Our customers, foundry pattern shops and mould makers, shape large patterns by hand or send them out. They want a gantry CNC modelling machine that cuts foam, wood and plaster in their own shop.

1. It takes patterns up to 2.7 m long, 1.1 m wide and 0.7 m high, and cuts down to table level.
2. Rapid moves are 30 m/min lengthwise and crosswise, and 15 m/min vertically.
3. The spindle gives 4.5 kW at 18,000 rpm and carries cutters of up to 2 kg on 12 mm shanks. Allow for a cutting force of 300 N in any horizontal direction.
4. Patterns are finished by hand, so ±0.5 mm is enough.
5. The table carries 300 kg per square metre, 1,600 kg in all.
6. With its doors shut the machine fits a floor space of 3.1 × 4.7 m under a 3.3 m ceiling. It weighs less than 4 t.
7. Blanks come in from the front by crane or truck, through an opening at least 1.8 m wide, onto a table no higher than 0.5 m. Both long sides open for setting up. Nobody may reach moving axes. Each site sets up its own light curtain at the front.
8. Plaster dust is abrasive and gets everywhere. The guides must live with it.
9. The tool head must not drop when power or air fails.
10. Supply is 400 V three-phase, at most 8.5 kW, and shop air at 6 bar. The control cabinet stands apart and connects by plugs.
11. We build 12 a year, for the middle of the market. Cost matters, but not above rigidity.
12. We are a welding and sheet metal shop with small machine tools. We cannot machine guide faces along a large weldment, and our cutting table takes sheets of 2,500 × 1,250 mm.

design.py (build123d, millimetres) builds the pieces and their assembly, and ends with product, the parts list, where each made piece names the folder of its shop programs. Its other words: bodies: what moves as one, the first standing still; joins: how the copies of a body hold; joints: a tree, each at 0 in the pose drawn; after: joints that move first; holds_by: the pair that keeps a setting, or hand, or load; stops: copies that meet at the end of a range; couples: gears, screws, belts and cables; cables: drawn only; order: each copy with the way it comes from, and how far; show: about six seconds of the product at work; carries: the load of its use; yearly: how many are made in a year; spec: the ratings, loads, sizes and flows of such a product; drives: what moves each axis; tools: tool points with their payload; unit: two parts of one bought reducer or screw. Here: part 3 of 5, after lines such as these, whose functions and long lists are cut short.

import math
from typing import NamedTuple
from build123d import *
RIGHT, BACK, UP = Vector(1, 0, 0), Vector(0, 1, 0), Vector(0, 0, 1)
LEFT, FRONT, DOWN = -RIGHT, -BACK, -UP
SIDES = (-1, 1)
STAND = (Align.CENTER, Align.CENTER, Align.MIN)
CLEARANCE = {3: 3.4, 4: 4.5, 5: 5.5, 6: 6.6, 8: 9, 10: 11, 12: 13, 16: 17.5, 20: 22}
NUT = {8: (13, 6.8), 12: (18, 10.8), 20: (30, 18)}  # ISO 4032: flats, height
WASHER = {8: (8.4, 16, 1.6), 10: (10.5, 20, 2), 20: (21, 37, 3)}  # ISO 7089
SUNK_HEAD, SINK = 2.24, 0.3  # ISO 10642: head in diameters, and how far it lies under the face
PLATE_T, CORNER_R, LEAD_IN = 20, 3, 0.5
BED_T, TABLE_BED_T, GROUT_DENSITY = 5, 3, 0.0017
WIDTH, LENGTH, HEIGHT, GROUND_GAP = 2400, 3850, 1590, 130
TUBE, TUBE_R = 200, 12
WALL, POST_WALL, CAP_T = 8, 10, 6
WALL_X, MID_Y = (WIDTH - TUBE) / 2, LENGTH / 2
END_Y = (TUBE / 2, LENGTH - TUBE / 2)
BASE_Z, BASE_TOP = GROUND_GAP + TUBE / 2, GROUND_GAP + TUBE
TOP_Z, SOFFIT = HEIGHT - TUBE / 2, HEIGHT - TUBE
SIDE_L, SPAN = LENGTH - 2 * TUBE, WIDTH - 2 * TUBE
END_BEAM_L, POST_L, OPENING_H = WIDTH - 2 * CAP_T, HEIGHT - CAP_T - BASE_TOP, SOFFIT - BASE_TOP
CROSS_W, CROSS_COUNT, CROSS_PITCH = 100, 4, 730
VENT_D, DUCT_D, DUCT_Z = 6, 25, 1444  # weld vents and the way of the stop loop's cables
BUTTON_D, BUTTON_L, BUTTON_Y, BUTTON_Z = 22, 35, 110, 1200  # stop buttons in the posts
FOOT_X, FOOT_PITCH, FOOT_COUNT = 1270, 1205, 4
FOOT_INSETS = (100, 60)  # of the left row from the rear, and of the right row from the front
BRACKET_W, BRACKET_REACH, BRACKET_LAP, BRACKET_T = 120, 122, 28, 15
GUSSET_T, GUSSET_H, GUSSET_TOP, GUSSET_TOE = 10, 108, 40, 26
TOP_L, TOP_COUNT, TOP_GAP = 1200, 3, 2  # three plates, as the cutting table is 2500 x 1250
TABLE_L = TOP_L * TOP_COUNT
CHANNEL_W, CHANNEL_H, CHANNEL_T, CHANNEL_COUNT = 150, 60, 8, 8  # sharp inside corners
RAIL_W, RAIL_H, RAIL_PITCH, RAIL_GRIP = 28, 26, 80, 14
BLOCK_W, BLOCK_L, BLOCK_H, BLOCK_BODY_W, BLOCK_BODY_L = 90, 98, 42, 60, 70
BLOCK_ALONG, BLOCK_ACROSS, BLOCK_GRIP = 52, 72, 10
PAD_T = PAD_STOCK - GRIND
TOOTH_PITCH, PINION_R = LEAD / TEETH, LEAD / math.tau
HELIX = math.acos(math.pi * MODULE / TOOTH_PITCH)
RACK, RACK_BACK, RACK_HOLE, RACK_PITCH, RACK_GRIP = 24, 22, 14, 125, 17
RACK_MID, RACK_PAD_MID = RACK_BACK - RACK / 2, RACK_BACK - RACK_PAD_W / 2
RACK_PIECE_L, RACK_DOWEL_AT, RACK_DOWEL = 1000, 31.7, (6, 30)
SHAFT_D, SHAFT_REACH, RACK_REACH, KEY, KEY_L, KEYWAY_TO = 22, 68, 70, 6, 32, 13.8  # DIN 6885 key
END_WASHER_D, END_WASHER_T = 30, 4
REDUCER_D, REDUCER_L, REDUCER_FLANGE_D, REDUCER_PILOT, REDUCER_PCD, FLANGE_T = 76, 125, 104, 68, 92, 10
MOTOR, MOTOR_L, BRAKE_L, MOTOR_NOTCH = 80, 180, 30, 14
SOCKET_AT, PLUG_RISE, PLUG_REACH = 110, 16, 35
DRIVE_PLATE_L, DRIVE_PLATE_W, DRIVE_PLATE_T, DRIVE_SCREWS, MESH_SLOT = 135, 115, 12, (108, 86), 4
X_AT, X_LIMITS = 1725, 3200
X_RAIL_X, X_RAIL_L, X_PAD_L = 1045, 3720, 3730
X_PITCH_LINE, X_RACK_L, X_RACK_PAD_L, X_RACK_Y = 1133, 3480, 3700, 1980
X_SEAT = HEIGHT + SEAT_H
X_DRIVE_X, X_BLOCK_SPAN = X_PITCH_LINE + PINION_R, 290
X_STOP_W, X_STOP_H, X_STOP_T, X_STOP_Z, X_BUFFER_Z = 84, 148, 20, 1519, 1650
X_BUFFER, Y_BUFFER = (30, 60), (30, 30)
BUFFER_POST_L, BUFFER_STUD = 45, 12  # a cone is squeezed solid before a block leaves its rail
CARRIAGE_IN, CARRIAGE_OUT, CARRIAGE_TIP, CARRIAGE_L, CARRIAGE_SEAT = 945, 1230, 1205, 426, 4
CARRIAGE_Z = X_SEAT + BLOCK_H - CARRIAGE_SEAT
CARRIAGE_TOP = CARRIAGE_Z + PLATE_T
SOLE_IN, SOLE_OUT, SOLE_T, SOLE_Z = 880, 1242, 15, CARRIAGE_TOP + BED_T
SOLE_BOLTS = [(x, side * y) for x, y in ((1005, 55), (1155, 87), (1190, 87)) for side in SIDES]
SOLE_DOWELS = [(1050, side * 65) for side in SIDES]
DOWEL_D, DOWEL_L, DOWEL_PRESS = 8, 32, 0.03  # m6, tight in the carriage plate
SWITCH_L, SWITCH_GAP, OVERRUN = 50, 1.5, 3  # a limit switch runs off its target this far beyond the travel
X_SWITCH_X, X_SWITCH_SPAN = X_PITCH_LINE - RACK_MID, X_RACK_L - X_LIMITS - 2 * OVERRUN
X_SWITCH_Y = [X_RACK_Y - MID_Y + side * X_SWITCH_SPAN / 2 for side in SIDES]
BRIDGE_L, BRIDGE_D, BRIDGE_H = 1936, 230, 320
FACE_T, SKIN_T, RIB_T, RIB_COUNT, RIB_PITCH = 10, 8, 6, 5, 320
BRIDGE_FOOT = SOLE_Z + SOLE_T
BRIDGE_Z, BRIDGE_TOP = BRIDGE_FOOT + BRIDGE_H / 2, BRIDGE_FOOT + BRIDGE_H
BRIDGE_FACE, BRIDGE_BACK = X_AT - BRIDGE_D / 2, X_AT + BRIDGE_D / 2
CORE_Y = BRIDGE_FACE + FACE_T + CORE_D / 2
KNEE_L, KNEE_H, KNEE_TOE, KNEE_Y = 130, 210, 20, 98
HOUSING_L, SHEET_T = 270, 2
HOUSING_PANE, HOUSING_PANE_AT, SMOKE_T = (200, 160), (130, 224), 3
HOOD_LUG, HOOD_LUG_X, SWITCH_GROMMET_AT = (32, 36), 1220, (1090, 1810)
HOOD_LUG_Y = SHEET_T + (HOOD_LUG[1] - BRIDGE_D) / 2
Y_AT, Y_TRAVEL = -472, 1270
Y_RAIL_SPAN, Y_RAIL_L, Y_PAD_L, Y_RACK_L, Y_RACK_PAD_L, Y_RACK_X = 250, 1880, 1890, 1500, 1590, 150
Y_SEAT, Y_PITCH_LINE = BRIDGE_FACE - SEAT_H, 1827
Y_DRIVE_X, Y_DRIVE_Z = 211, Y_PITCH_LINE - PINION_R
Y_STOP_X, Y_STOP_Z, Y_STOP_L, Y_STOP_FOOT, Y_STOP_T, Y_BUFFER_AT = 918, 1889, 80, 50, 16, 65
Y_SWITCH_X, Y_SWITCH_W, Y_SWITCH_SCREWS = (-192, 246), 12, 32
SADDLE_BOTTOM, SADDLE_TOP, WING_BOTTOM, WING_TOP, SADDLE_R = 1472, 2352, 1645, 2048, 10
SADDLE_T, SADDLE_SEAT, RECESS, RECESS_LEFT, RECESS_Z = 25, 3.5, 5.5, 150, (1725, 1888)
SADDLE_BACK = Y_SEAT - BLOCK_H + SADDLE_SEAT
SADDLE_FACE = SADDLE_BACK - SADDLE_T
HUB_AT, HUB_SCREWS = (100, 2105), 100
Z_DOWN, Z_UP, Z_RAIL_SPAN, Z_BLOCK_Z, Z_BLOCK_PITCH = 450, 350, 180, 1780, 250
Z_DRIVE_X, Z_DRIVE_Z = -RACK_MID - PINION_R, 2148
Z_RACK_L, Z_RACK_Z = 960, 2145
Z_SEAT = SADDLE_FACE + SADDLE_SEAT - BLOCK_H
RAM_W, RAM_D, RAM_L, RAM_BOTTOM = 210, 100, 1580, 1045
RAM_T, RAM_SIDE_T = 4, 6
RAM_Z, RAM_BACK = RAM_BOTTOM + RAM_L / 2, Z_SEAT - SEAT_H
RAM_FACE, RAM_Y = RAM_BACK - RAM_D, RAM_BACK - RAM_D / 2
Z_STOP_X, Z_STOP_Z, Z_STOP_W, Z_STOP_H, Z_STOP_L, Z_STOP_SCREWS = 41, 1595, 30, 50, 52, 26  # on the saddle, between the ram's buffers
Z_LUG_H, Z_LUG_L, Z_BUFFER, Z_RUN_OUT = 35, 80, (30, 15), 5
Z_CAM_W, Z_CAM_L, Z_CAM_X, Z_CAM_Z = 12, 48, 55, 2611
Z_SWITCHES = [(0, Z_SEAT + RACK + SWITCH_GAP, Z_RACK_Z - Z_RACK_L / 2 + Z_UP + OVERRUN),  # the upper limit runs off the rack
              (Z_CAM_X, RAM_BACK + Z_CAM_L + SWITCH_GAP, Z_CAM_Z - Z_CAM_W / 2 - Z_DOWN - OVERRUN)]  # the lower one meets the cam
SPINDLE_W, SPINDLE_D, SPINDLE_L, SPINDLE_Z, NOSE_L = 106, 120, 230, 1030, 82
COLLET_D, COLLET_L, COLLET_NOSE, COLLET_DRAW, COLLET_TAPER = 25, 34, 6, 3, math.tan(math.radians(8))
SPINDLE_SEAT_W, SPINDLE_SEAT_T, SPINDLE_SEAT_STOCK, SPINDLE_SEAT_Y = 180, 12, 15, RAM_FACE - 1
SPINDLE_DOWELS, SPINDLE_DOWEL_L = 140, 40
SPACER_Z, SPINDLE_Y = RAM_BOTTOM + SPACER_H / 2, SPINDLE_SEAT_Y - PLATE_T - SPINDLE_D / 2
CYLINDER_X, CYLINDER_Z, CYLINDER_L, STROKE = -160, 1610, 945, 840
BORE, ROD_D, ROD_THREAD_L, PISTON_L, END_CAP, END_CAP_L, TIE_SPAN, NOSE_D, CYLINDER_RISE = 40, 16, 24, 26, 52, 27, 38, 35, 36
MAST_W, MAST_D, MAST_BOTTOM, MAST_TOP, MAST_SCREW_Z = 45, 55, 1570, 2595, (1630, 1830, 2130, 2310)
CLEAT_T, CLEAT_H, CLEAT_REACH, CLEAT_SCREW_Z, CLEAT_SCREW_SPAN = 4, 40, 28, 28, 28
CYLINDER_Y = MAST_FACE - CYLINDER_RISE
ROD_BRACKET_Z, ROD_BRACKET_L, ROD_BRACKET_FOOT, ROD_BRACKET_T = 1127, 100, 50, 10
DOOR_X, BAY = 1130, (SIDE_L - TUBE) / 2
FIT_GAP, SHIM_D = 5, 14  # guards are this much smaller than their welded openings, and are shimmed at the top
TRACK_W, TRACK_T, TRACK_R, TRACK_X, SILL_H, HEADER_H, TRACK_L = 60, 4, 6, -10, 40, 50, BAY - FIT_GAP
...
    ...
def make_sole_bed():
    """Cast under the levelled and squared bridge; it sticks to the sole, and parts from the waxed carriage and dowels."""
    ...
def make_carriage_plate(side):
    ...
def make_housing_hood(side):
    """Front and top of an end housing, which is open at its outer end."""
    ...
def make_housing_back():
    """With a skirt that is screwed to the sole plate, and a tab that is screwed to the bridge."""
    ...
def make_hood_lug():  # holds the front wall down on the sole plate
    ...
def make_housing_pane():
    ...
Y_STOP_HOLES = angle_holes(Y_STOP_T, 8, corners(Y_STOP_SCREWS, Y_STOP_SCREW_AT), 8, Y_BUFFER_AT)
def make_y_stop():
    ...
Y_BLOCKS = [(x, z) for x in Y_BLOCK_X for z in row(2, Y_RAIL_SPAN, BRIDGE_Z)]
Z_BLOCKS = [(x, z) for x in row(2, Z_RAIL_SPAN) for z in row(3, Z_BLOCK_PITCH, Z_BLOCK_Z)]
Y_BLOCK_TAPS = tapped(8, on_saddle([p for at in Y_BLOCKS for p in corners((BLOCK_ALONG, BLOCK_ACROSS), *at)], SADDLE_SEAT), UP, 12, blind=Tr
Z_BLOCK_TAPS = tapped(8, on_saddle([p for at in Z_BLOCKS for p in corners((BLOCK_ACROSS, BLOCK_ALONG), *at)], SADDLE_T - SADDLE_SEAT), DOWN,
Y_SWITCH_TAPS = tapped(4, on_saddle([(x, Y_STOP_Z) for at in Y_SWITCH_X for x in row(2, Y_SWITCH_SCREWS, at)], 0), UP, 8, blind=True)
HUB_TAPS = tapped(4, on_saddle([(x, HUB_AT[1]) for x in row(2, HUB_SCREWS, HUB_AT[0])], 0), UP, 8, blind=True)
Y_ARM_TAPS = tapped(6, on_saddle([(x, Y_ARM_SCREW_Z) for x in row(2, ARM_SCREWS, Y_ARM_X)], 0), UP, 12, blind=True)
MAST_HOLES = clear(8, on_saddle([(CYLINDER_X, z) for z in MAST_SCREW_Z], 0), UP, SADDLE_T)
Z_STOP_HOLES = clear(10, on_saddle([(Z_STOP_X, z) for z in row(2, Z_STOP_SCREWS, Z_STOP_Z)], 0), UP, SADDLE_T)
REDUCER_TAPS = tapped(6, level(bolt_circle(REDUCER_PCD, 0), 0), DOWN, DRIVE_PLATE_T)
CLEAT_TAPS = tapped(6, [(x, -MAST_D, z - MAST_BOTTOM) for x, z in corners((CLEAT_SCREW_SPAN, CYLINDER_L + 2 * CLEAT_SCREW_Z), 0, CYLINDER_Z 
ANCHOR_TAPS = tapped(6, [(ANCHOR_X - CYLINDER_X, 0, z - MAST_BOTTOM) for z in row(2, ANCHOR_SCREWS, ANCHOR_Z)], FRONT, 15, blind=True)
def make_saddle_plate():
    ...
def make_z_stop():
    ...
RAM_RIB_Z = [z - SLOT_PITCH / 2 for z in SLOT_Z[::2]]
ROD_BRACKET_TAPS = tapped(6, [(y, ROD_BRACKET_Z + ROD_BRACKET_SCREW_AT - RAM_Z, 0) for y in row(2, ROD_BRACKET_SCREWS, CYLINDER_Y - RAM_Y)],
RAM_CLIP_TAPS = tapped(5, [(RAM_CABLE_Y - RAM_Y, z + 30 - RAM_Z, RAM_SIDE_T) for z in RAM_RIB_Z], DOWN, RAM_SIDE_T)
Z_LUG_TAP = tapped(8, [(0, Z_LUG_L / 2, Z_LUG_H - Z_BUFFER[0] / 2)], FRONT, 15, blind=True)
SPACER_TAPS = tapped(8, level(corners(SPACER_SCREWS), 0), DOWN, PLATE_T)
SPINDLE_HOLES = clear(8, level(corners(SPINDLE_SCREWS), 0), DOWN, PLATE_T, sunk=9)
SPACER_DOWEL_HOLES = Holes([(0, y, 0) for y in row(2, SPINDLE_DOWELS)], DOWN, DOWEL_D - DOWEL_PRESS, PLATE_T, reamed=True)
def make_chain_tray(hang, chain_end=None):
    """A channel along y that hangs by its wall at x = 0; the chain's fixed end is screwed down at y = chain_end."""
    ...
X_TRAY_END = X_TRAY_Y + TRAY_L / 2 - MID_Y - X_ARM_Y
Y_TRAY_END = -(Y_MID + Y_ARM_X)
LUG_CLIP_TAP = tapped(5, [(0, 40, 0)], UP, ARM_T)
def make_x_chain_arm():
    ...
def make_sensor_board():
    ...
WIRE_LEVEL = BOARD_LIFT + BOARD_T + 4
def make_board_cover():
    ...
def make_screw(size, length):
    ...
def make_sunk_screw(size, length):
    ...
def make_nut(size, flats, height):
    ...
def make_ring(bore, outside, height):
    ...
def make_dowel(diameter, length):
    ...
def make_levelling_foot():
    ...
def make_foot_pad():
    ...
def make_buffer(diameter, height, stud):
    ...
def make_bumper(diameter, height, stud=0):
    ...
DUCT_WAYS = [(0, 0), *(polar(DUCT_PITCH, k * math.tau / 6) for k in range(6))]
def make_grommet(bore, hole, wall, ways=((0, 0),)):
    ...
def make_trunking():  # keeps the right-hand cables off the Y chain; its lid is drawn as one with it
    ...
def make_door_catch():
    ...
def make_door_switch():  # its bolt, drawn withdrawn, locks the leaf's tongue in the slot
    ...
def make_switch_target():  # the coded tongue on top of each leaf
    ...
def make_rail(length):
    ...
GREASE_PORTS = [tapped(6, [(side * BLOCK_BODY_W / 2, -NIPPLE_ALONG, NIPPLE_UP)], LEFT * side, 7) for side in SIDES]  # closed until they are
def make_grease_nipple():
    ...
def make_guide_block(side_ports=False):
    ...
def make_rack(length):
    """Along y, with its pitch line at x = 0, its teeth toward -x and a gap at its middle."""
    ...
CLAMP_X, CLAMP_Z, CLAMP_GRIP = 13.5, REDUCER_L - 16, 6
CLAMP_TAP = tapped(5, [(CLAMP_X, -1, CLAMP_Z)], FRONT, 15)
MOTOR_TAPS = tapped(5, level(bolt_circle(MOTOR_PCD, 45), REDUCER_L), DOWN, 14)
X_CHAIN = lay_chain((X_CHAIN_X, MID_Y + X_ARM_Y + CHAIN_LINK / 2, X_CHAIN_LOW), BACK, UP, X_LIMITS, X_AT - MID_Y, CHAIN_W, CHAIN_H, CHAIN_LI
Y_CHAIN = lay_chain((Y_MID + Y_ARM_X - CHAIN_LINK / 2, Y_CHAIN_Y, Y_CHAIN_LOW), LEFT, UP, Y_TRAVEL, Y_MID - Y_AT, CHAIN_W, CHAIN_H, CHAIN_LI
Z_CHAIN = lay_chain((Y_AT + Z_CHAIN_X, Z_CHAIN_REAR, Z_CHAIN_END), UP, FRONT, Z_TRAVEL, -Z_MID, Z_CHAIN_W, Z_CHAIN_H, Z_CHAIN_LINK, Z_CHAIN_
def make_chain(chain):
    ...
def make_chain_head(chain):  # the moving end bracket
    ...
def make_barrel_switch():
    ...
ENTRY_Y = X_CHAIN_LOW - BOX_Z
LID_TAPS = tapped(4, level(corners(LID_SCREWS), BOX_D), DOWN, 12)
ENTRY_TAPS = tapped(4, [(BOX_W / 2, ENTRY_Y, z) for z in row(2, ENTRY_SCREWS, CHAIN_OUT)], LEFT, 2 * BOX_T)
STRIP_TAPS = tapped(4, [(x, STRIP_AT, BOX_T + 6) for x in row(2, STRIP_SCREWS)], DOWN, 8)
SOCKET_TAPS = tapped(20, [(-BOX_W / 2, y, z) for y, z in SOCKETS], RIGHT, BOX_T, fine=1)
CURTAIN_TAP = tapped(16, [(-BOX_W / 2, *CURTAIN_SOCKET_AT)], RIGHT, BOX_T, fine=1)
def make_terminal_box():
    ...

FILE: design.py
def make_box_lid():
    return flat_plate(BOX_W, BOX_H, BOX_T, clear(4, level(corners(LID_SCREWS), 0), UP, BOX_T), Holes([(0, STRIP_AT, 0)], UP, 22.3, BOX_T))


def make_cable_entry():
    return flat_plate(ENTRY_SCREWS + 14, 32, 6, *(Holes([(-x, 0, 0)], UP, d, 6) for x, d in zip(LANES, LANE_D)),
                      clear(4, [(x, 0, 0) for x in row(2, ENTRY_SCREWS)], UP, 6))


def make_terminal_strip():
    with BuildPart() as strip:
        Box(STRIP_SCREWS + 14, 35, 4, align=STAND)
        with GridLocations(6, 0, 12, 1):
            Box(5.4, 40, 36, align=STAND)
        drill(clear(4, [(x, 0, 0) for x in row(2, STRIP_SCREWS)], UP, 4))
    return strip.part


def make_earth_terminal():  # takes a wire at each end, on a spot left bare of paint
    return flat_plate(EARTH_L, EARTH_W, EARTH_H, clear(6, [(0, 0, 0)], UP, EARTH_H))


CODING_HOLES = Holes([(*polar(CODING_R, k * math.tau / CODING_WAYS), 10) for k in range(1, CODING_WAYS)], DOWN, CODING_PIN[0] - 0.04, 5)


def make_socket(shell, thread_d, *holes):
    with BuildPart() as socket:
        with BuildSketch():
            RegularPolygon(thread_d / 2 + 3.5, 6, major_radius=False)
        extrude(amount=5)
        rounds((thread_d, -12, 0), (shell, 5, 24))
        rounds((shell - 4, 10, 24), mode=Mode.SUBTRACT)
        block((shell / 2 - 3.5, shell / 2 - 1.5), (-1, 1), (10, 22))
        drill(*holes)
    return socket.part


def make_stop_button():
    with BuildPart() as button:
        rounds((BUTTON_D, -BUTTON_L, 0), (30, 0, 10), (20, 10, 16), (40, 16, 28))
        fillet(button.edges().sort_by(Axis.Z)[-1], 6)
    return button.part


def make_air_tank():
    with BuildPart() as tank:
        with Locations(place((0, 0, AIR_OUT), RIGHT)):
            rounds((130, -200, 200))
            fillet(tank.edges().filter_by(GeomType.CIRCLE), 40)
            rounds((16, -220, 220))
        for x in row(2, TANK_SCREWS[0]):
            block(row(2, 30, x), row(2, TANK_SCREWS[1] + 20), (0, 4))
            block(row(2, 30, x), (-20, 20), (4, 28))
        drill(clear(6, level(corners(TANK_SCREWS), 0), UP, 4))
    return tank.part


def make_regulator():
    with BuildPart() as regulator:
        Box(REGULATOR_SCREWS + 20, 30, 4, align=STAND)
        Box(30, 4, AIR_OUT, align=STAND)
        block((-25, 25), (-22, 22), row(2, 50, AIR_OUT))
        rounds((40, AIR_OUT + 25, AIR_OUT + 42))
        with Locations(place((0, 0, AIR_OUT), BACK)):
            rounds((34, 22, 65), (40, -85, -22))
        with Locations(place((25, 0, AIR_OUT), RIGHT)):  # plug for the shop's air line
            rounds((16, 0, 8), (12, 8, 24))
        drill(clear(6, [(x, 0, 0) for x in row(2, REGULATOR_SCREWS)], UP, 4))
    return regulator.part


# ---------------------------------------------------------------- where the copies stand

def seats(hosts, holes, grip):
    """Where screws bear that go into these holes of each host, through a grip of that thickness."""
    return [host * place(Vector(mouth) - holes.along * grip, -holes.along) for host in hosts for mouth in holes.mouths]


def within(hosts, *places):
    return [host * at for host in hosts for at in places]


def dowel_seats(pads, length):
    return seats(pads, rack_dowel_holes(length), LEAD_IN - PAD_T)


def block_seats(blocks):
    return within(blocks, *(place(p, DOWN) for p in level(corners((BLOCK_ACROSS, BLOCK_ALONG)), BLOCK_H - BLOCK_GRIP)))


class Drive(NamedTuple):
    """z points from the reducer's flange to the motor, x toward the rack."""
    name: str
    joint: str
    body: str
    at: Plane
    rack: Location
    rack_copy: str
    socket: Vector
    outlet: Vector

    def motor(self):
        return place(self.at.origin + self.at.z_dir * REDUCER_L, self.at.z_dir, self.socket)

    def plug(self):
        return place((self.motor() * Pos(MOTOR / 2, 0, SOCKET_AT)).position, self.socket, self.outlet)

    def lead(self):
        return (self.plug() * Pos(PLUG_REACH, 0, PLUG_RISE)).position

    def shaft(self):
        """Turned so that the pinion's teeth stand in the rack's gaps."""
        rolled = (self.at.origin - self.rack.position).dot(self.at.y_dir)
        wound = (SHAFT_REACH - RACK_REACH + RACK / 2) * math.tan(HELIX)
        return self.at.location * Rot(0, 0, -math.degrees((rolled + wound) / PINION_R))


X_RAILS = [Pos(side * X_RAIL_X, MID_Y, X_SEAT) for side in SIDES]
Y_RAILS = [place((0, Y_SEAT, z), FRONT, DOWN) for z in row(2, Y_RAIL_SPAN, BRIDGE_Z)]
Z_RAILS = [place((x, Z_SEAT, RAM_Z), BACK, RIGHT) for x in row(2, Z_RAIL_SPAN, Y_AT)]
X_RACKS = [place((side * X_PITCH_LINE, X_RACK_Y, X_SEAT), UP, LEFT * side) for side in SIDES]
Y_RACK = place((Y_RACK_X, Y_SEAT, Y_PITCH_LINE), FRONT, UP)
Z_RACK = place((Y_AT - RACK_MID, Z_SEAT, Z_RACK_Z), BACK, RIGHT)
UNDER_RAIL, UNDER_RACK = Pos(0, 0, -PAD_T), Pos(RACK_PAD_MID, 0, -PAD_T)
ON_EARTH, ON_WASHER = Pos(0, 0, EARTH_H), Pos(0, 0, EARTH_H + TOOTHED_WASHER[2])
DRIVES = [
    Drive("X left", "X", "bridge", Plane((-X_DRIVE_X, X_AT, X_SEAT + RACK_REACH), RIGHT, UP), X_RACKS[0], "X rack-1", RIGHT, BACK),
    Drive("X right", "X", "bridge", Plane((X_DRIVE_X, X_AT, X_SEAT + RACK_REACH), LEFT, UP), X_RACKS[1], "X rack-2", LEFT, BACK),
    Drive("Y", "Y", "saddle", Plane((Y_AT + Y_DRIVE_X, Y_SEAT - RACK_REACH, Y_DRIVE_Z), UP, FRONT), Y_RACK, "Y rack-1", LEFT, BACK),
    Drive("Z", "Z", "saddle", Plane((Y_AT + Z_DRIVE_X, Z_SEAT + RACK_REACH, Z_DRIVE_Z), RIGHT, BACK), Z_RACK, "Z rack-1", DOWN, LEFT),
]
FEET = [place((side * WIDTH / 2, MID_Y + side * (inset + k * FOOT_PITCH - MID_Y), 0), UP, RIGHT * side) for side, inset in zip(SIDES, FOOT_INSETS) for k in range(FOOT_COUNT)]
STUDS = within(FEET, Pos(FOOT_X - WIDTH / 2, 0, 0))
BAYS = [place((side * DOOR_X, MID_Y + y, 0), UP, RIGHT * side) for side in SIDES for y in BAY_Y]
LEAVES = within(BAYS, *(place((0, end * LEAF_Y, LEAF_Z), UP, RIGHT * end) for end in SIDES))  # +y points to the pivot
PLAIN_LEAVES, HANDLE_LEAVES = LEAVES[::2], LEAVES[1::2]
LEAF_FACES = within(BAYS, *(place((-SHEET_T / 2, end * LEAF_Y, LEAF_Z), RIGHT, BACK) for end in SIDES))
BOX = place((-WIDTH / 2, END_Y[1], BOX_Z), LEFT, FRONT)
BOARD = place((BOARD_AT[0], BRIDGE_BACK, BOARD_AT[1]), BACK, LEFT)
COVER_SLOTS = {name: BOARD * place((x, COVER_Y - COVER_W / 2, WIRE_LEVEL), BACK) for name, x in TERMINAL_X.items()}
SADDLE = place((Y_AT, SADDLE_BACK, BRIDGE_Z), FRONT, RIGHT)
CYLINDER = Pos(Y_AT + CYLINDER_X, CYLINDER_Y, CYLINDER_Z)
SPINDLE = Pos(Y_AT, SPINDLE_Y, SPINDLE_Z)

frame = {
    "Front beam": [Pos(0, END_Y[0], BASE_Z)],
    "Rear beam": [Pos(0, END_Y[1], BASE_Z)],
    "Side beam": [place((side * WALL_X, MID_Y, BASE_Z), UP, RIGHT * side) for side in SIDES],
    "Cross member": [Pos(0, y, BASE_Z) for y in row(CROSS_COUNT, CROSS_PITCH, MID_Y)],
    "Front post": [Pos(side * WALL_X, END_Y[0], POST_Z) for side in SIDES],
    "Middle post": [place((side * WALL_X, MID_Y, BASE_TOP + OPENING_H / 2), FRONT, UP) for side in SIDES],
    "Left rear post": [Pos(-WALL_X, END_Y[1], POST_Z)],
    "Right rear post": [Pos(WALL_X, END_Y[1], POST_Z)],
    "Left top beam": [Pos(-WALL_X, MID_Y, TOP_Z)],
    "Right top beam": [Pos(WALL_X, MID_Y, TOP_Z)],
    "Tie beam": [Pos(0, END_Y[1], TOP_Z)],
    "Post rib": [Pos(side * WALL_X, y, SOFFIT) for y in END_Y for side in SIDES],
    "Tube cap": [Pos(side * WALL_X, y, HEIGHT - CAP_T) for y in END_Y for side in SIDES]
                + [place((side * END_BEAM_L / 2, y, BASE_Z), RIGHT * side, BACK) for y in END_Y for side in SIDES],
    "Foot plate": within(FEET, Pos(FOOT_PLATE_X, 0, GROUND_GAP - BRACKET_T)),
    "Foot gusset": within(FEET, *(place((0, y + GUSSET_T / 2, GROUND_GAP), FRONT, RIGHT) for y in row(2, BRACKET_W - GUSSET_T))),
    "Levelling foot": STUDS,
    "Foot pad": STUDS,

    "Levelling nut": within(STUDS, Pos(0, 0, GROUND_GAP - BRACKET_T - NUT[20][1])),
    "Foot washer": within(STUDS, Pos(0, 0, GROUND_GAP)),
    "Foot nut": within(STUDS, Pos(0, 0, GROUND_GAP + WASHER[20][2])),
    "Table channel": [place((x, MID_Y, BASE_TOP + CHANNEL_H), DOWN, BACK) for x in CHANNEL_X],
    "Table bed": [Pos(x, MID_Y, BASE_TOP + CHANNEL_H) for x in CHANNEL_X],
    "Table top": [Pos(0, y, BASE_TOP + CHANNEL_H + TABLE_BED_T) for y in row(TOP_COUNT, TOP_L, MID_Y)],
    "X rail pad": within(X_RAILS, UNDER_RAIL),
    "X datum bed": within(X_RAILS[:1], UNDER_RAIL),
    "X rail bed": within(X_RAILS[1:], UNDER_RAIL),
    "X rack bed": within(X_RACKS, UNDER_RACK),
    "X rack pad": within(X_RACKS, UNDER_RACK),
    "X rail": X_RAILS,
    "X rack": X_RACKS,
    "X stop": [place((side * WALL_X, 0, X_STOP_Z), FRONT, RIGHT) for side in SIDES] + [place((side * X_RAIL_X, LENGTH, X_STOP_Z), BACK, LEFT) for side in SIDES],
    "Door sill": within(BAYS, Pos(TRACK_X, 0, BASE_TOP + SILL_H / 2)),
    "Door header": within(BAYS, Pos(TRACK_X, 0, HEADER_Z + HEADER_H / 2)),
    "Header shim": within(BAYS, *(Pos(TRACK_SCREW_X, y, HEADER_TOP) for y in TRACK_SCREWS)),
    "Pivot bush": within(BAYS, *(place((0, end * PIVOT_Y, z), way) for z, way in ((BASE_TOP + SILL_H + BUSH_FLANGE_T, DOWN), (HEADER_Z - BUSH_FLANGE_T, UP)) for end in SIDES)),
    "Door catch": within(BAYS, Pos(TRACK_SCREW_X, 0, HEADER_Z)),
    "Door switch": within(BAYS, *(Pos(TRACK_SCREW_X, end * DOOR_SWITCH_Y, HEADER_Z) for end in SIDES)),
    "Door pad": [place((side * DOOR_PAD_X, MID_Y + end * TUBE / 2, z), BACK * end) for z in row(2, LEAF_H - BAR, LEAF_Z) for side in SIDES for end in SIDES],
    "Rear panel": [place((x, PANEL_Y, BASE_TOP + PANEL_H / 2), BACK, LEFT) for x in row(2, SPAN / 2)],
    "X front tray": [place((-WIDTH / 2, X_TRAY_Y - TRAY_L / 2, X_TRAY_Z), UP, LEFT)],
    "X rear tray": [place((-WIDTH / 2, X_TRAY_Y + TRAY_L / 2, X_TRAY_Z), UP, LEFT)],
    "X chain": [X_CHAIN.at],
    "X chain foot screw": seats([X_CHAIN.at], X_CHAIN.taps()[0], TRAY_T),
    "Terminal box": [BOX],
    "Box lid": [BOX * Pos(0, 0, BOX_D)],
    "Lid screw": seats([BOX], LID_TAPS, BOX_T),
    "Button nut": [BOX * place((0, STRIP_AT, BOX_D), DOWN)],
    "Terminal strip": [BOX * Pos(0, STRIP_AT, BOX_T + 6)],
    "Strip screw": seats([BOX], STRIP_TAPS, 4),
    "Cable entry": [BOX * place((BOX_W / 2, ENTRY_Y, CHAIN_OUT), RIGHT, UP)],
    "Entry screw": seats([BOX], ENTRY_TAPS, 6),
    "Socket": seats([BOX], SOCKET_TAPS, 0)[:-1],
    "Signal socket": seats([BOX], SOCKET_TAPS, 0)[-1:],
    "Curtain socket": seats([BOX], CURTAIN_TAP, 0),
    "Hose grommet": [BOX * place((BOX_T - BOX_W / 2, *BOX_HOSE_AT), LEFT)],
    "Duct seal": [BOX * Pos(0, DUCT_Z - BOX_Z, -POST_WALL)],
    "Duct plug": [place((side * WALL_X - TUBE / 2 + POST_WALL, END_Y[0], DUCT_Z), LEFT) for side in SIDES]
                 + [place((side * WALL_X, LENGTH - POST_WALL, DUCT_Z), BACK) for side in SIDES],
    "Frame earth terminal": [BOX * Pos(*FRAME_EARTH, BOX_T)],
    "Air tank": [place((TANK_X, LENGTH, AIR_Z), BACK, LEFT)],
    "Air regulator": [place((REGULATOR_X, LENGTH, AIR_Z), BACK, LEFT)],
}
frame |= {
    "Stop button": [BOX * Pos(0, STRIP_AT, BOX_D + BOX_T), *seats(frame["Front post"], FRONT_BUTTON_TAP, 0), *seats(frame["Right rear post"], REAR_BUTTON_TAP, 0)],
    "Coding pin": [socket * Pos(x, y, z - CODING_HOLES.depth) for socket, (x, y, z) in zip(frame["Socket"], CODING_HOLES.mouths)],
    "X pad screw": seats(frame["X rail pad"], pad_fixings("X rail"), -SINK) + seats(frame["X rack pad"], pad_fixings("X rack"), -SINK),
    "X rack dowel": dowel_seats(frame["X rack pad"], X_RACK_L),
    "X rail screw": seats(frame["X rail pad"], rail_taps(X_RAIL_L), RAIL_GRIP),
    "X rack screw": seats(frame["X rack pad"], rack_taps(X_RACK_L), RACK_GRIP),
    "X stop screw": seats(frame["X stop"], X_STOP_HOLES[0], 0),
    "Buffer post": within(frame["X stop"], place((0, X_BUFFER_Z - X_STOP_Z, 0), DOWN)),
    "X buffer": within(frame["X stop"], place((0, X_BUFFER_Z - X_STOP_Z, -BUFFER_POST_L), DOWN)),
    "X buffer screw": seats(frame["X stop"], X_STOP_HOLES[1], 0),
    "Track screw": within(BAYS, *(place((TRACK_SCREW_X, y, z), way) for z, way in ((BASE_TOP + TRACK_T, UP), (HEADER_TOP - TRACK_T, DOWN)) for y in TRACK_SCREWS)),
    "Cable bush": frame["Door switch"][1::2],
    "Catch screw": seats(frame["Door header"], CATCH_TAPS, 4),
    "Door switch screw": seats(frame["Door header"], DOOR_SWITCH_TAPS, DOOR_SWITCH_H),
    "Rear pane": within(frame["Rear panel"], Pos(0, 0, -PANE_T)),
    "Panel screw": seats(frame["Rear beam"], panel_taps(1), SHEET_T) + seats(frame["Tie beam"], panel_taps(-1), FIT_GAP + SHEET_T),
    "Panel shim": seats(frame["Tie beam"], panel_taps(-1), 0),
    "X tray screw": seats(frame["Left top beam"], X_TRAY_TAPS, TRAY_T),
    "Box screw": seats(frame["Left rear post"], BOX_TAPS, BOX_T),
    "Frame earth washer": within(frame["Frame earth terminal"], ON_EARTH),
    "Frame earth screw": within(frame["Frame earth terminal"], ON_WASHER),
    "Air set screw": seats(frame["Tie beam"], TANK_TAPS, 4) + seats(frame["Tie beam"], REGULATOR_TAPS, 4),
}

leaves = {
    "Door stile": within(LEAVES, place((0, STILE_AT, 0), UP, LEFT)) + within(PLAIN_LEAVES, Pos(0, -STILE_AT, 0)),
    "Handle stile": within(HANDLE_LEAVES, Pos(0, -STILE_AT, 0)),
    "Door rail": within(LEAVES, place((0, 0, (BAR - LEAF_H) / 2), BACK, LEFT)),
    "Door top rail": within(LEAVES, place((0, 0, (LEAF_H - BAR) / 2), BACK, RIGHT)),
    "Door skin": LEAF_FACES,
    "Door pane": within(LEAF_FACES, Pos(0, 0, -PANE_T)),
    "Door pivot": within(LEAVES, *(place((0, STILE_AT, end * LEAF_H / 2), UP * end) for end in SIDES)),
    "Pivot screw": within(LEAVES, *(place((0, STILE_AT, end * (LEAF_H / 2 + COLLAR_T)), UP * end) for end in SIDES)),
    "Corner screw": within(LEAVES, *(place((0, -STILE_AT, end * (LEAF_H / 2 - CORNER_SINK)), UP * end) for end in SIDES)),
    "Door strike": within(BAYS, *(place((-BAR / 2, end * STRIKE_Y, STRIKE_Z), LEFT, BACK) for end in SIDES)),
    "Switch target": within(BAYS, *(Pos(0, end * DOOR_SWITCH_Y, LEAF_Z + LEAF_H / 2) for end in SIDES)),
    "Door handle": within(HANDLE_LEAVES, place((BAR / 2, -STILE_AT, HANDLE_Z - LEAF_Z), RIGHT, UP)),
    "Door lug": within(HANDLE_LEAVES, place((BAR / 2, -STILE_AT - LUG_OFFSET, LUG_Z - LEAF_Z), RIGHT, BACK)),
}
leaves |= {
    "Handle screw": seats(leaves["Handle stile"], HANDLE_HOLES, BAR_WALL - BAR),
    "Lug screw": seats(leaves["Handle stile"], LUG_HOLES, BAR_WALL - BAR),
    "Target screw": seats(leaves["Door top rail"], TONGUE_TAPS, TONGUE_T - SINK),
}

bridge = {
    "Bridge face": [place((0, BRIDGE_FACE + FACE_T, BRIDGE_Z), FRONT, RIGHT)],
    "Bridge back": [place((0, BRIDGE_BACK - SKIN_T, BRIDGE_Z), BACK, LEFT)],
    "Bridge chord": [Pos(0, CORE_Y, z) for z in (BRIDGE_FOOT, BRIDGE_TOP - SKIN_T)],
    "Bridge rib": [place((x - RIB_T / 2, CORE_Y, BRIDGE_Z), RIGHT, BACK) for x in row(RIB_COUNT, RIB_PITCH)],
    "Bridge end": [place((side * BRIDGE_L / 2, CORE_Y, BRIDGE_Z), LEFT * side, BACK) for side in SIDES],
    "Bridge knee": [place((side * BRIDGE_L / 2, y + side * SKIN_T / 2, BRIDGE_FOOT), FRONT * side, RIGHT * side) for side in SIDES for y in row(2, 2 * KNEE_Y, X_AT)],
    "Left sole plate": [Pos(-X_RAIL_X, X_AT, SOLE_Z)],
    "Right sole plate": [Pos(X_RAIL_X, X_AT, SOLE_Z)],
    "Sole bed": [place((side * X_RAIL_X, X_AT, CARRIAGE_TOP), UP, RIGHT * side) for side in SIDES],
    "Left carriage plate": [Pos(-X_RAIL_X, X_AT, CARRIAGE_Z)],
    "Right carriage plate": [Pos(X_RAIL_X, X_AT, CARRIAGE_Z)],
    "X block": [place((side * X_RAIL_X, X_AT + end * X_BLOCK_SPAN / 2, X_SEAT), UP, RIGHT * end) for side in SIDES for end in SIDES],
    "Sole washer": [Pos(side * x, X_AT + y, BRIDGE_FOOT) for side in SIDES for x, y in SOLE_BOLTS],
    "Sole dowel": [Pos(side * x, X_AT + y, CARRIAGE_TOP - 14) for side in SIDES for x, y in SOLE_DOWELS],
    "X switch": [Pos(side * X_SWITCH_X, X_AT + y, X_SEAT + RACK + SWITCH_GAP) for side in SIDES for y in X_SWITCH_Y],
    "X switch nut": [Pos(side * X_SWITCH_X, X_AT + y, CARRIAGE_TOP) for side in SIDES for y in X_SWITCH_Y],
    "Y rail pad": within(Y_RAILS, UNDER_RAIL),
    "Y datum bed": within(Y_RAILS[:1], UNDER_RAIL),
    "Y rail bed": within(Y_RAILS[1:], UNDER_RAIL),
    "Y rack bed": [Y_RACK * UNDER_RACK],
    "Y rack pad": [Y_RACK * UNDER_RACK],
    "Switch strip": [place((0, BRIDGE_FACE, Y_STOP_Z), FRONT, UP)],
    "Y rail": Y_RAILS,
    "Y rack": [Y_RACK],
    "Y stop": [place((side * Y_STOP_X, BRIDGE_FACE, Y_STOP_Z), UP * side, FRONT) for side in SIDES],
    "Left hood": [place((-BRIDGE_L / 2, BRIDGE_FACE, BRIDGE_FOOT), BACK, LEFT)],
    "Right hood": [place((BRIDGE_L / 2, BRIDGE_FACE, BRIDGE_FOOT), BACK, LEFT)],
    "Housing back": [place((side * BRIDGE_L / 2, BRIDGE_BACK + SHEET_T * (side > 0), BRIDGE_FOOT), FRONT * side, RIGHT * side) for side in SIDES],
    "Hood lug": [Pos(side * HOOD_LUG_X, X_AT + HOOD_LUG_Y, BRIDGE_FOOT) for side in SIDES],
    "Housing pane": [place((side * (BRIDGE_L / 2 + HOUSING_PANE_AT[0]), BRIDGE_FACE + SHEET_T, BRIDGE_FOOT + HOUSING_PANE_AT[1]), BACK, LEFT) for side in SIDES],
    "Motor grommet": [place((side * X_MOTOR_CABLE_AT[0], BRIDGE_BACK, X_MOTOR_CABLE_AT[1]), BACK) for side in SIDES],
    "Switch grommet": [place((side * SWITCH_GROMMET_AT[0], BRIDGE_BACK, SWITCH_GROMMET_AT[1]), BACK) for side in SIDES],
    "X chain arm": [Pos(-CARRIAGE_OUT, X_AT + X_ARM_Y, X_CHAIN_TOP)],
    "X chain head": [X_CHAIN.at],
    "X chain head screw": seats([X_CHAIN.at], X_CHAIN.taps()[1], ARM_T),
    "Y tray": [place((0, BRIDGE_BACK, Y_TRAY_Z), UP, BACK)],
    "Trunking": [Pos((TRAY_L - TRUNKING_L) / 2, BRIDGE_BACK + 2 * TRAY_T + TRUNKING[0] / 2, Y_TRAY_Z + TRAY_T + TRUNKING[1] / 2)],
    "Y chain": [Y_CHAIN.at],
    "Y chain foot screw": seats([Y_CHAIN.at], Y_CHAIN.taps()[0], TRAY_T),
    "Sensor board": [BOARD * Pos(0, 0, BOARD_LIFT)],
    "Board cover": [BOARD],
    "Bridge earth terminal": [place((BRIDGE_EARTH[0], BRIDGE_BACK, BRIDGE_EARTH[1]), BACK, RIGHT)],
    "Trunk grommet": [at for name, at in COVER_SLOTS.items() if name in TRUNKS],
    "Sensor grommet": [at for name, at in COVER_SLOTS.items() if name not in TRUNKS],
}
bridge |= {
    "X block screw": block_seats(bridge["X block"]),
    "Sole bolt": within(bridge["Sole washer"], Pos(0, 0, WASHER[10][2])),
    "Y pad screw": seats(bridge["Y rail pad"], pad_fixings("Y rail"), -SINK) + seats(bridge["Y rack pad"], pad_fixings("Y rack"), -SINK),
    "Y rack dowel": dowel_seats(bridge["Y rack pad"], Y_RACK_L),
    "Y rail screw": seats(bridge["Y rail pad"], rail_taps(Y_RAIL_L), RAIL_GRIP),
    "Y rack screw": seats(bridge["Y rack pad"], rack_taps(Y_RACK_L), RACK_GRIP),
    "Y stop screw": seats(bridge["Bridge face"], Y_STOP_TAPS, Y_STOP_T),
    "Y buffer": seats(bridge["Y stop"], Y_STOP_HOLES[1], 0),
    "Y buffer nut": within(bridge["Y stop"], place((Y_BUFFER_AT, Y_STOP_T, 0), BACK)),
    "Housing screw": seats(bridge["Bridge back"], TAB_TAPS, SHEET_T) + seats(bridge["Left sole plate"], skirt_taps(-1), SHEET_T) + seats(bridge["Right sole plate"], skirt_taps(1), SHEET_T),
    "Hood screw": within(bridge["Hood lug"], Pos(0, 0, ARM_T)),
    "X arm screw": seats(bridge["Left carriage plate"], X_ARM_TAPS, ARM_T),
    "Y tray screw": seats(bridge["Bridge back"], Y_TRAY_TAPS, TRAY_T),
    "Board spacer": seats(bridge["Bridge back"], BOARD_TAPS, 0),
    "Board screw": seats(bridge["Bridge back"], BOARD_TAPS, BOARD_LIFT + BOARD_T),
    "Bridge earth washer": within(bridge["Bridge earth terminal"], ON_EARTH),
    "Bridge earth screw": within(bridge["Bridge earth terminal"], ON_WASHER),
    "Cover screw": seats(bridge["Bridge back"], COVER_TAPS, 4),
}

saddle = {
    "Saddle plate": [SADDLE],
    "Y block": [place((Y_AT + x, Y_SEAT, z), FRONT, UP if x < 0 else DOWN) for x, z in Y_BLOCKS],
    "Y block screw": seats([SADDLE], Y_BLOCK_TAPS, BLOCK_GRIP),
    "Z block": [place((Y_AT + x, Z_SEAT, z), BACK, LEFT) for x, z in Z_BLOCKS],
    "Z block screw": seats([SADDLE], Z_BLOCK_TAPS, BLOCK_GRIP),
    "Z stop": [place((Y_AT + Z_STOP_X, SADDLE_FACE + SADDLE_SEAT, Z_STOP_Z), FRONT, RIGHT)],
    "Z stop screw": seats([SADDLE], Z_STOP_HOLES, 0),
    "Y switch": [place((Y_AT + x, SADDLE_BACK, Y_STOP_Z), BACK, LEFT) for x in Y_SWITCH_X],
    "Sensor hub": [place((Y_AT + HUB_AT[0], SADDLE_BACK, HUB_AT[1]), BACK, LEFT)],
    "Sensor screw": seats([SADDLE], Y_SWITCH_TAPS, 4) + seats([SADDLE], HUB_TAPS, 4),
    "Z switch": [place((Y_AT + x, y, z), BACK) for x, y, z in Z_SWITCHES],
    "Z switch nut": [place((Y_AT + x, SADDLE_BACK, z), BACK) for x, _, z in Z_SWITCHES],
    "Cylinder mast": [Pos(Y_AT + CYLINDER_X, SADDLE_FACE, MAST_BOTTOM)],
    "Mast screw": seats([SADDLE], MAST_HOLES, 0),
    "Cylinder barrel": [CYLINDER],
    "Cylinder cleat": [CYLINDER * place((0, 0, 0), DOWN, LEFT), CYLINDER * Pos(0, 0, CYLINDER_L)],
    "Y chain arm": [Pos(Y_AT + Y_ARM_X, SADDLE_BACK, Y_CHAIN_TOP)],
    "Y arm screw": seats([SADDLE], Y_ARM_TAPS, Y_ARM_T),
    "Y chain head": [Y_CHAIN.at],
    "Y chain head screw": seats([Y_CHAIN.at], Y_CHAIN.taps()[1], Y_ARM_T),
    "Chain anchor": [place((Y_AT + ANCHOR_X, SADDLE_FACE, ANCHOR_Z), BACK, RIGHT)],
    "Saddle clip": [*(Pos(Y_AT + ARM_CLIP_X, y, Y_ARM_Z + Y_ARM_T / 2) for y in ARM_CLIP_Y), place((Y_AT + WING_CLIP_X, SADDLE_BACK - SADDLE_T / 2, WING_TOP), UP, BACK),
                    *(place((Y_AT + x, SADDLE_FACE, z), FRONT, UP) for x, z in FACE_CLIPS)],
    "Saddle earth terminal": [place((Y_AT + SADDLE_EARTH[0], SADDLE_BACK, SADDLE_EARTH[1]), BACK, UP)],
    "Z chain": [Z_CHAIN.at],
    "Z chain foot screw": seats([Z_CHAIN.at], Z_CHAIN.taps()[0], ARM_T),
}
saddle |= {
    "Tie screw": within(saddle["Cylinder cleat"], *(Pos(x, TIE_SPAN / 2, CLEAT_T) for x in row(2, TIE_SPAN))),
    "Cleat screw": seats(saddle["Cylinder mast"], CLEAT_TAPS, CLEAT_T),
    "Grease nipple": seats(saddle["Z block"][:3], GREASE_PORTS[1], 0) + seats(saddle["Z block"][3:], GREASE_PORTS[0], 0),
    "Saddle earth washer": within(saddle["Saddle earth terminal"], ON_EARTH),
    "Saddle earth screw": within(saddle["Saddle earth terminal"], ON_WASHER),
    "Anchor screw": seats(saddle["Cylinder mast"], ANCHOR_TAPS, ARM_T),
}

ram = {
    "Ram face": [place((Y_AT, RAM_FACE + RAM_T, RAM_Z), FRONT, RIGHT)],
    "Ram back": [place((Y_AT, RAM_BACK, RAM_Z), FRONT, RIGHT)],
    "Ram left side": [place((Y_AT - RAM_W / 2, RAM_Y, RAM_Z), RIGHT, BACK)],
    "Ram right side": [place((Y_AT + RAM_W / 2 - RAM_SIDE_T, RAM_Y, RAM_Z), RIGHT, BACK)],
    "Ram rib": [Pos(Y_AT, RAM_Y, z) for z in RAM_RIB_Z],
    "Spindle seat": [place((Y_AT, SPINDLE_SEAT_Y + SPINDLE_SEAT_T, SPACER_Z), FRONT, RIGHT)],
    "Z lug": [place((Y_AT + Z_STOP_X, RAM_BACK, Z_STOP_Z + end * (travel + Z_RUN_OUT + Z_BUFFER[1] + (Z_STOP_H + Z_LUG_L) / 2)), BACK, RIGHT * end)
              for end, travel in zip(SIDES, (Z_UP, Z_DOWN))],
    "Z cam": [place((Y_AT + Z_CAM_X, RAM_BACK, Z_CAM_Z), BACK, RIGHT)],
    "Chain lug": [place((Y_AT + Z_CHAIN_X, Z_CHAIN_FRONT - Z_CHAIN_H / 2, CHAIN_LUG_Z), DOWN, RIGHT)],
    "Ram grommet": [place((Y_AT - RAM_W / 2 + RAM_SIDE_T, RAM_CABLE_Y, z), LEFT) for z in RAM_CABLE_Z],
    "Ram earth terminal": [place((Y_AT - RAM_W / 2 + RAM_SIDE_T, RAM_Y + RAM_EARTH[0], RAM_EARTH[1]), RIGHT, UP)],
    "Z chain head": [Z_CHAIN.at],
    "Z chain head screw": seats([Z_CHAIN.at], Z_CHAIN.taps()[1], ARM_T),
    "Z rail pad": within(Z_RAILS, UNDER_RAIL),
    "Z datum bed": within(Z_RAILS[:1], UNDER_RAIL),
    "Z rail bed": within(Z_RAILS[1:], UNDER_RAIL),
    "Z rack bed": [Z_RACK * UNDER_RACK],
    "Z rack pad": [Z_RACK * UNDER_RACK],
    "Z rail": Z_RAILS,
    "Z rack": [Z_RACK],
    "Spindle plate": [place((Y_AT, SPINDLE_SEAT_Y, SPACER_Z), BACK, LEFT)],
    "Spindle body": [SPINDLE],
    "Fan cap": [SPINDLE * Pos(0, 0, SPINDLE_L)],
    "Rod bracket": [place((Y_AT - RAM_W / 2, CYLINDER_Y, ROD_BRACKET_Z), BACK, LEFT)],
    "Cylinder rod": [CYLINDER],
    "Rod nut": [CYLINDER * place((0, 0, ROD_BRACKET_Z - CYLINDER_Z), DOWN)],
}

ram |= {
    "Z rail screw": seats(ram["Z rail pad"], rail_taps(RAM_L), RAIL_GRIP),
    "Z rack screw": seats(ram["Z rack pad"], rack_taps(Z_RACK_L), RACK_GRIP),
    "Z pad screw": seats(ram["Z rail pad"], pad_fixings("Z rail"), -SINK) + seats(ram["Z rack pad"], pad_fixings("Z rack"), -SINK),
    "Z rack dowel": dowel_seats(ram["Z rack pad"], Z_RACK_L),
    "Z buffer": seats(ram["Z lug"], Z_LUG_TAP, 0),
    "Ram clip": [place(at.position, RIGHT, UP) for at in seats(ram["Ram left side"], RAM_CLIP_TAPS, 0)]
                + [place(at.position, UP, BACK) for at in seats(ram["Chain lug"], LUG_CLIP_TAP, 0)],
    "Spindle dowel": seats(ram["Spindle plate"], SPACER_DOWEL_HOLES, -(PLATE_T + SPINDLE_DOWEL_L) / 2),
    "Spindle screw": seats(ram["Spindle plate"], SPINDLE_HOLES, -SPINDLE_HOLES.counterbore[1]),
    "Spindle plate screw": seats(ram["Spindle plate"], SPACER_TAPS, SPINDLE_SEAT_T),
    "Ram earth washer": within(ram["Ram earth terminal"], ON_EARTH),
    "Ram earth screw": within(ram["Ram earth terminal"], ON_WASHER),
    "Rod bracket screw": seats(ram["Ram left side"], ROD_BRACKET_TAPS, ROD_BRACKET_T),
}

spindle = {"Spindle shaft": [SPINDLE], "Collet": [SPINDLE * Pos(0, 0, COLLET_NOSE - NOSE_L)], "Collet nut": [SPINDLE * Pos(0, 0, -NOSE_L)]}

CASES, SHAFTS, MOTORS = [d.at.location for d in DRIVES], [d.shaft() for d in DRIVES], [d.motor() for d in DRIVES]
drive_cases = {
    "Drive plate": CASES,
    "Drive washer": within(CASES, *(Pos(p) for p in level(corners(DRIVE_SCREWS), 0))),
    "Drive screw": within(CASES, *(Pos(p) for p in level(corners(DRIVE_SCREWS), WASHER[8][2]))),
    "Reducer case": CASES,
    "Reducer screw": seats(CASES, REDUCER_TAPS, FLANGE_T),
    "Motor screw": seats(CASES, MOTOR_TAPS, FLANGE_T),
    "Motor plug": [d.plug() for d in DRIVES],
}
drive_shafts = {
    "Reducer output": SHAFTS,
    "Key": SHAFTS,
    "Pinion": SHAFTS,
    "End washer": within(SHAFTS, place((0, 0, -SHAFT_REACH), DOWN)),
    "Pinion screw": within(SHAFTS, place((0, 0, -SHAFT_REACH - END_WASHER_T), DOWN)),
}
motors = {"Servo": MOTORS[:3], "Servo rotor": MOTORS[:3], "Brake servo": MOTORS[3:], "Brake servo rotor": MOTORS[3:], "Reducer input": CASES,
          "Hub screw": seats(CASES, CLAMP_TAP, CLAMP_GRIP)}
PLACES = frame | leaves | bridge | saddle | ram | spindle | drive_cases | drive_shafts | motors

SCREWS = {  # ISO 4762, class 8.8: thread, length; all but the earth screws are set with threadlocker
    "X buffer screw": (8, 30), "X rail screw": (8, 25), "X rack screw": (6, 30), "X stop screw": (10, 30), "Track screw": (6, 20),
    "Catch screw": (4, 8), "Door switch screw": (4, 25), "Panel screw": (6, 16), "X tray screw": (6, 12), "Box screw": (6, 12),
    "Air set screw": (6, 12), "Lid screw": (4, 10), "Strip screw": (4, 10), "Entry screw": (4, 12), "X chain foot screw": (6, 10),
    "Pivot screw": (6, 45), "Corner screw": (6, 35), "Handle screw": (5, 12), "Lug screw": (5, 8),
    "X block screw": (8, 20), "Sole bolt": (10, 35), "Y rail screw": (8, 25), "Y rack screw": (6, 30), "Y stop screw": (8, 25),
    "Housing screw": (6, 10), "X arm screw": (6, 12), "X chain head screw": (6, 10), "Y tray screw": (6, 12),
    "Y chain foot screw": (6, 10), "Board screw": (3, 16), "Cover screw": (4, 10),
    "Y block screw": (8, 20), "Z block screw": (8, 20), "Sensor screw": (4, 10), "Mast screw": (8, 40), "Tie screw": (6, 16),
    "Cleat screw": (6, 16), "Anchor screw": (6, 16), "Y arm screw": (6, 16), "Y chain head screw": (6, 12), "Z chain foot screw": (4, 8),
    "Z chain head screw": (4, 8), "Z rail screw": (8, 25), "Z rack screw": (6, 30), "Spindle screw": (8, 25),
    "Spindle plate screw": (8, 30), "Rod bracket screw": (6, 16), "Z stop screw": (10, 40),
    "Drive screw": (8, 25), "Reducer screw": (6, 20), "Motor screw": (5, 20), "Pinion screw": (8, 20), "Hub screw": (5, 16),
    "Hood screw": (6, 12), "Frame earth screw": (6, 20), "Bridge earth screw": (6, 16), "Saddle earth screw": (6, 20), "Ram earth screw": (6, 16),
}
SUNK_SCREWS = {"X pad screw": (6, 25), "Y pad screw": (6, 25), "Z pad screw": (6, 25), "Target screw": (4, 10)}  # ISO 10642
BRIGHT_SCREWS = ("X buffer screw", "Y stop screw")


def copies(name, piece):
    return [at * piece for at in PLACES[name]]


def screws(name):
    return copies(name, make_screw(*SCREWS[name]) if name in SCREWS else make_sunk_screw(*SUNK_SCREWS[name]))


def grommets(name):
    return copies(name, make_grommet(*GROMMETS[name]))


if __name__ == "__main__":
    assembly = Compound(children=[
        *copies("Front beam", make_front_beam()),  # Front beam
        *copies("Rear beam", make_rear_beam()),  # Rear beam
        *copies("Side beam", make_side_beam()),  # Side beam
        *copies("Cross member", make_cross_member()),  # Cross member
        *copies("Front post", make_front_post()),  # Front post
        *copies("Middle post", make_middle_post()),  # Middle post
        *copies("Left rear post", make_rear_post(-1)),  # Left rear post
        *copies("Right rear post", make_rear_post(1)),  # Right rear post
        *copies("Left top beam", make_top_beam(-1)),  # Left top beam
        *copies("Right top beam", make_top_beam(1)),  # Right top beam
        *copies("Tie beam", make_tie_beam()),  # Tie beam
        *copies("Post rib", make_post_rib()),  # Post rib
        *copies("Tube cap", make_tube_cap()),  # Tube cap
        *copies("Foot plate", make_foot_plate()),  # Foot plate
        *copies("Foot gusset", make_foot_gusset()),  # Foot gusset
        *copies("Levelling foot", make_levelling_foot()),  # Levelling foot
        *copies("Foot pad", make_foot_pad()),  # Foot pad
        *copies("Levelling nut", make_nut(20, *NUT[20])),  # Levelling nut
        *copies("Foot washer", make_ring(*WASHER[20])),  # Foot washer
        *copies("Foot nut", make_nut(20, *NUT[20])),  # Foot nut
        *copies("Table channel", make_table_channel()),  # Table channel
        *copies("Table bed", flat_plate(CHANNEL_W, TABLE_L - TOP_GAP, TABLE_BED_T)),  # Table bed
        *copies("Table top", make_table_top()),  # Table top
        *copies("X rail pad", make_pad("X rail")),  # X rail pad
        *copies("X rack pad", make_pad("X rack")),  # X rack pad
        *copies("X datum bed", make_pad_bed("X rail", datum=True)),  # X datum bed
        *copies("X rail bed", make_pad_bed("X rail")),  # X rail bed
        *copies("X rack bed", make_pad_bed("X rack", datum=True)),  # X rack bed
        *screws("X pad screw"),  # X pad screw
        *copies("X rack dowel", make_dowel(*RACK_DOWEL)),  # X rack dowel
        *copies("X rail", make_rail(X_RAIL_L)),  # X rail
        *copies("X rack", make_rack(X_RACK_L)),  # X rack
        *copies("X stop", make_x_stop()),  # X stop
        *copies("Door sill", make_door_sill()),  # Door sill
        *copies("Door header", make_door_header()),  # Door header
        *copies("Header shim", make_ring(CLEARANCE[6], SHIM_D, FIT_GAP)),  # Header shim
        *copies("Pivot bush", make_pivot_bush()),  # Pivot bush
        *copies("Door catch", make_door_catch()),  # Door catch
        *copies("Door switch", make_door_switch()),  # Door switch
        *copies("Door pad", make_bumper(DOOR_PAD_D, DOOR_PAD_T)),  # Door pad
        *copies("Cable bush", make_ring(SLEEVE_BORE, SLEEVE_D, SLEEVE_L)),  # Cable bush
        *copies("Rear panel", make_rear_panel()),  # Rear panel
        *copies("Panel shim", make_ring(CLEARANCE[6], SHIM_D, FIT_GAP)),  # Panel shim
        *copies("X front tray", make_chain_tray(X_TRAY_HANG)),  # X front tray
        *copies("X rear tray", make_chain_tray(X_TRAY_HANG, X_TRAY_END)),  # X rear tray
        *copies("X chain", make_chain(X_CHAIN)),  # X chain
        *screws("X chain foot screw"),  # X chain foot screw
        *copies("Terminal box", make_terminal_box()),  # Terminal box
        *copies("Box lid", make_box_lid()),  # Box lid
        *screws("Lid screw"),  # Lid screw
        *copies("Stop button", make_stop_button()),  # Stop button
        *copies("Button nut", make_nut(22, 28, 6)),  # Button nut
        *copies("Terminal strip", make_terminal_strip()),  # Terminal strip
        *screws("Strip screw"),  # Strip screw
        *copies("Cable entry", make_cable_entry()),  # Cable entry
        *screws("Entry screw"),  # Entry screw
        *copies("Socket", make_socket(23, 20, CODING_HOLES)),  # Socket
        *copies("Coding pin", make_dowel(*CODING_PIN)),  # Coding pin
        *copies("Signal socket", make_socket(23, 20)),  # Signal socket
        *copies("Curtain socket", make_socket(12, 16)),  # Curtain socket
        *copies("Air tank", make_air_tank()),  # Air tank
        *copies("Air regulator", make_regulator()),  # Air regulator
        *screws("X rail screw"),  # X rail screw
        *screws("X rack screw"),  # X rack screw
        *screws("X stop screw"),  # X stop screw
        *copies("X buffer", make_buffer(*X_BUFFER, BUFFER_STUD)),  # X buffer
        *copies("Buffer post", make_buffer_post()),  # Buffer post
        *screws("X buffer screw"),  # X buffer screw
        *screws("Track screw"),  # Track screw
        *screws("Catch screw"),  # Catch screw
        *screws("Door switch screw"),  # Door switch screw
        *copies("Rear pane", make_rear_pane()),  # Rear pane
        *screws("Panel screw"),  # Panel screw
        *screws("X tray screw"),  # X tray screw
        *screws("Box screw"),  # Box screw
        *screws("Air set screw"),  # Air set screw
        *copies("Door stile", make_door_stile()),  # Door stile
        *copies("Handle stile", make_handle_stile()),  # Handle stile
        *copies("Door rail", make_door_rail()),  # Door rail
        *copies("Door top rail", make_door_top_rail()),  # Door top rail
        *copies("Door skin", make_door_skin()),  # Door skin
        *copies("Door pane", make_door_pane()),  # Door pane
        *copies("Door pivot", make_door_pivot()),  # Door pivot
        *screws("Pivot screw"),  # Pivot screw
        *screws("Corner screw"),  # Corner screw
        *copies("Door strike", flat_plate(*STRIKE)),  # Door strike
        *copies("Switch target", make_switch_target()),  # Switch target
        *screws("Target screw"),  # Target screw
        *copies("Door handle", make_door_handle()),  # Door handle
        *copies("Door lug", make_door_lug()),  # Door lug
        *screws("Handle screw"),  # Handle screw
        *screws("Lug screw"),  # Lug screw
        *copies("Bridge face", make_bridge_face()),  # Bridge face
        *copies("Bridge back", make_bridge_back()),  # Bridge back
        *copies("Bridge chord", make_bridge_chord()),  # Bridge chord
        *copies("Bridge rib", make_bridge_rib()),  # Bridge rib
        *copies("Bridge end", make_bridge_end()),  # Bridge end
        *copies("Bridge knee", make_bridge_knee()),  # Bridge knee
        *copies("Left sole plate", make_sole_plate(-1)),  # Left sole plate
        *copies("Right sole plate", make_sole_plate(1)),  # Right sole plate
        *copies("Sole bed", make_sole_bed()),  # Sole bed
        *copies("Sole washer", make_ring(*WASHER[10])),  # Sole washer
        *copies("Left carriage plate", make_carriage_plate(-1)),  # Left carriage plate
        *copies("Right carriage plate", make_carriage_plate(1)),  # Right carriage plate
        *copies("X block", make_guide_block()),  # X block
        *screws("Sole bolt"),  # Sole bolt
        *copies("Sole dowel", make_dowel(DOWEL_D, DOWEL_L)),  # Sole dowel
        *copies("X switch", make_barrel_switch()),  # X switch
        *copies("X switch nut", make_nut(12, 18, 6)),  # X switch nut
        *copies("Y rail pad", make_pad("Y rail")),  # Y rail pad
        *copies("Y rack pad", make_pad("Y rack")),  # Y rack pad
        *copies("Y datum bed", make_pad_bed("Y rail", datum=True)),  # Y datum bed
        *copies("Y rail bed", make_pad_bed("Y rail")),  # Y rail bed
        *copies("Y rack bed", make_pad_bed("Y rack", datum=True)),  # Y rack bed
        *screws("Y pad screw"),  # Y pad screw
        *copies("Y rack dowel", make_dowel(*RACK_DOWEL)),  # Y rack dowel
        *copies("Switch strip", make_switch_strip()),  # Switch strip
        *copies("Y rail", make_rail(Y_RAIL_L)),  # Y rail
        *copies("Y rack", make_rack(Y_RACK_L)),  # Y rack
        *copies("Y stop", make_y_stop()),  # Y stop
        *copies("Left hood", make_housing_hood(-1)),  # Left hood
        *copies("Right hood", make_housing_hood(1)),  # Right hood
        *copies("Housing back", make_housing_back()),  # Housing back
        *copies("Hood lug", make_hood_lug()),  # Hood lug
        *screws("Hood screw"),  # Hood screw
        *copies("Housing pane", make_housing_pane()),  # Housing pane
        *grommets("Motor grommet"),  # Motor grommet
        *grommets("Switch grommet"),  # Switch grommet
        *copies("X chain arm", make_x_chain_arm()),  # X chain arm
        *copies("X chain head", make_chain_head(X_CHAIN)),  # X chain head
        *screws("X chain head screw"),  # X chain head screw
        *copies("Y tray", make_chain_tray(Y_TRAY_HANG, Y_TRAY_END)),  # Y tray
        *copies("Trunking", make_trunking()),  # Trunking
        *copies("Y chain", make_chain(Y_CHAIN)),  # Y chain
        *screws("Y chain foot screw"),  # Y chain foot screw
        *copies("Sensor board", make_sensor_board()),  # Sensor board
        *copies("Board cover", make_board_cover()),  # Board cover
        *grommets("Trunk grommet"),  # Trunk grommet
        *grommets("Sensor grommet"),  # Sensor grommet
        *grommets("Hose grommet"),  # Hose grommet
        *grommets("Ram grommet"),  # Ram grommet
        *copies("Duct seal", make_grommet(DOOR_CABLE_D, DUCT_D, POST_WALL + BOX_T, DUCT_WAYS)),  # Duct seal
        *copies("Duct plug", make_grommet(0, DUCT_D, POST_WALL, [])),  # Duct plug
        *copies("Frame earth terminal", make_earth_terminal()),  # Frame earth terminal
        *copies("Frame earth washer", make_ring(*TOOTHED_WASHER)),  # Frame earth washer
        *screws("Frame earth screw"),  # Frame earth screw
        *copies("Bridge earth terminal", make_earth_terminal()),  # Bridge earth terminal
        *copies("Bridge earth washer", make_ring(*TOOTHED_WASHER)),  # Bridge earth washer
        *screws("Bridge earth screw"),  # Bridge earth screw
        *copies("Saddle earth terminal", make_earth_terminal()),  # Saddle earth terminal
        *copies("Saddle earth washer", make_ring(*TOOTHED_WASHER)),  # Saddle earth washer
        *screws("Saddle earth screw"),  # Saddle earth screw
        *copies("Ram earth terminal", make_earth_terminal()),  # Ram earth terminal
        *copies("Ram earth washer", make_ring(*TOOTHED_WASHER)),  # Ram earth washer
        *screws("Ram earth screw"),  # Ram earth screw
        *screws("X block screw"),  # X block screw
        *screws("Y rail screw"),  # Y rail screw
        *screws("Y rack screw"),  # Y rack screw
        *screws("Y stop screw"),  # Y stop screw
        *copies("Y buffer", make_buffer(*Y_BUFFER, Y_STOP_T + 9)),  # Y buffer
        *copies("Y buffer nut", make_nut(8, *NUT[8])),  # Y buffer nut
        *screws("Housing screw"),  # Housing screw
        *screws("X arm screw"),  # X arm screw
        *screws("Y tray screw"),  # Y tray screw
        *copies("Board spacer", make_ring(3.2, 6, BOARD_LIFT)),  # Board spacer
        *screws("Board screw"),  # Board screw
        *screws("Cover screw"),  # Cover screw
        *copies("Saddle plate", make_saddle_plate()),  # Saddle plate
        *copies("Y block", make_guide_block()),  # Y block
        *screws("Y block screw"),  # Y block screw
        *copies("Z block", make_guide_block(side_ports=True)),  # Z block
        *copies("Grease nipple", make_grease_nipple()),  # Grease nipple
        *copies("Z stop", make_z_stop()),  # Z stop
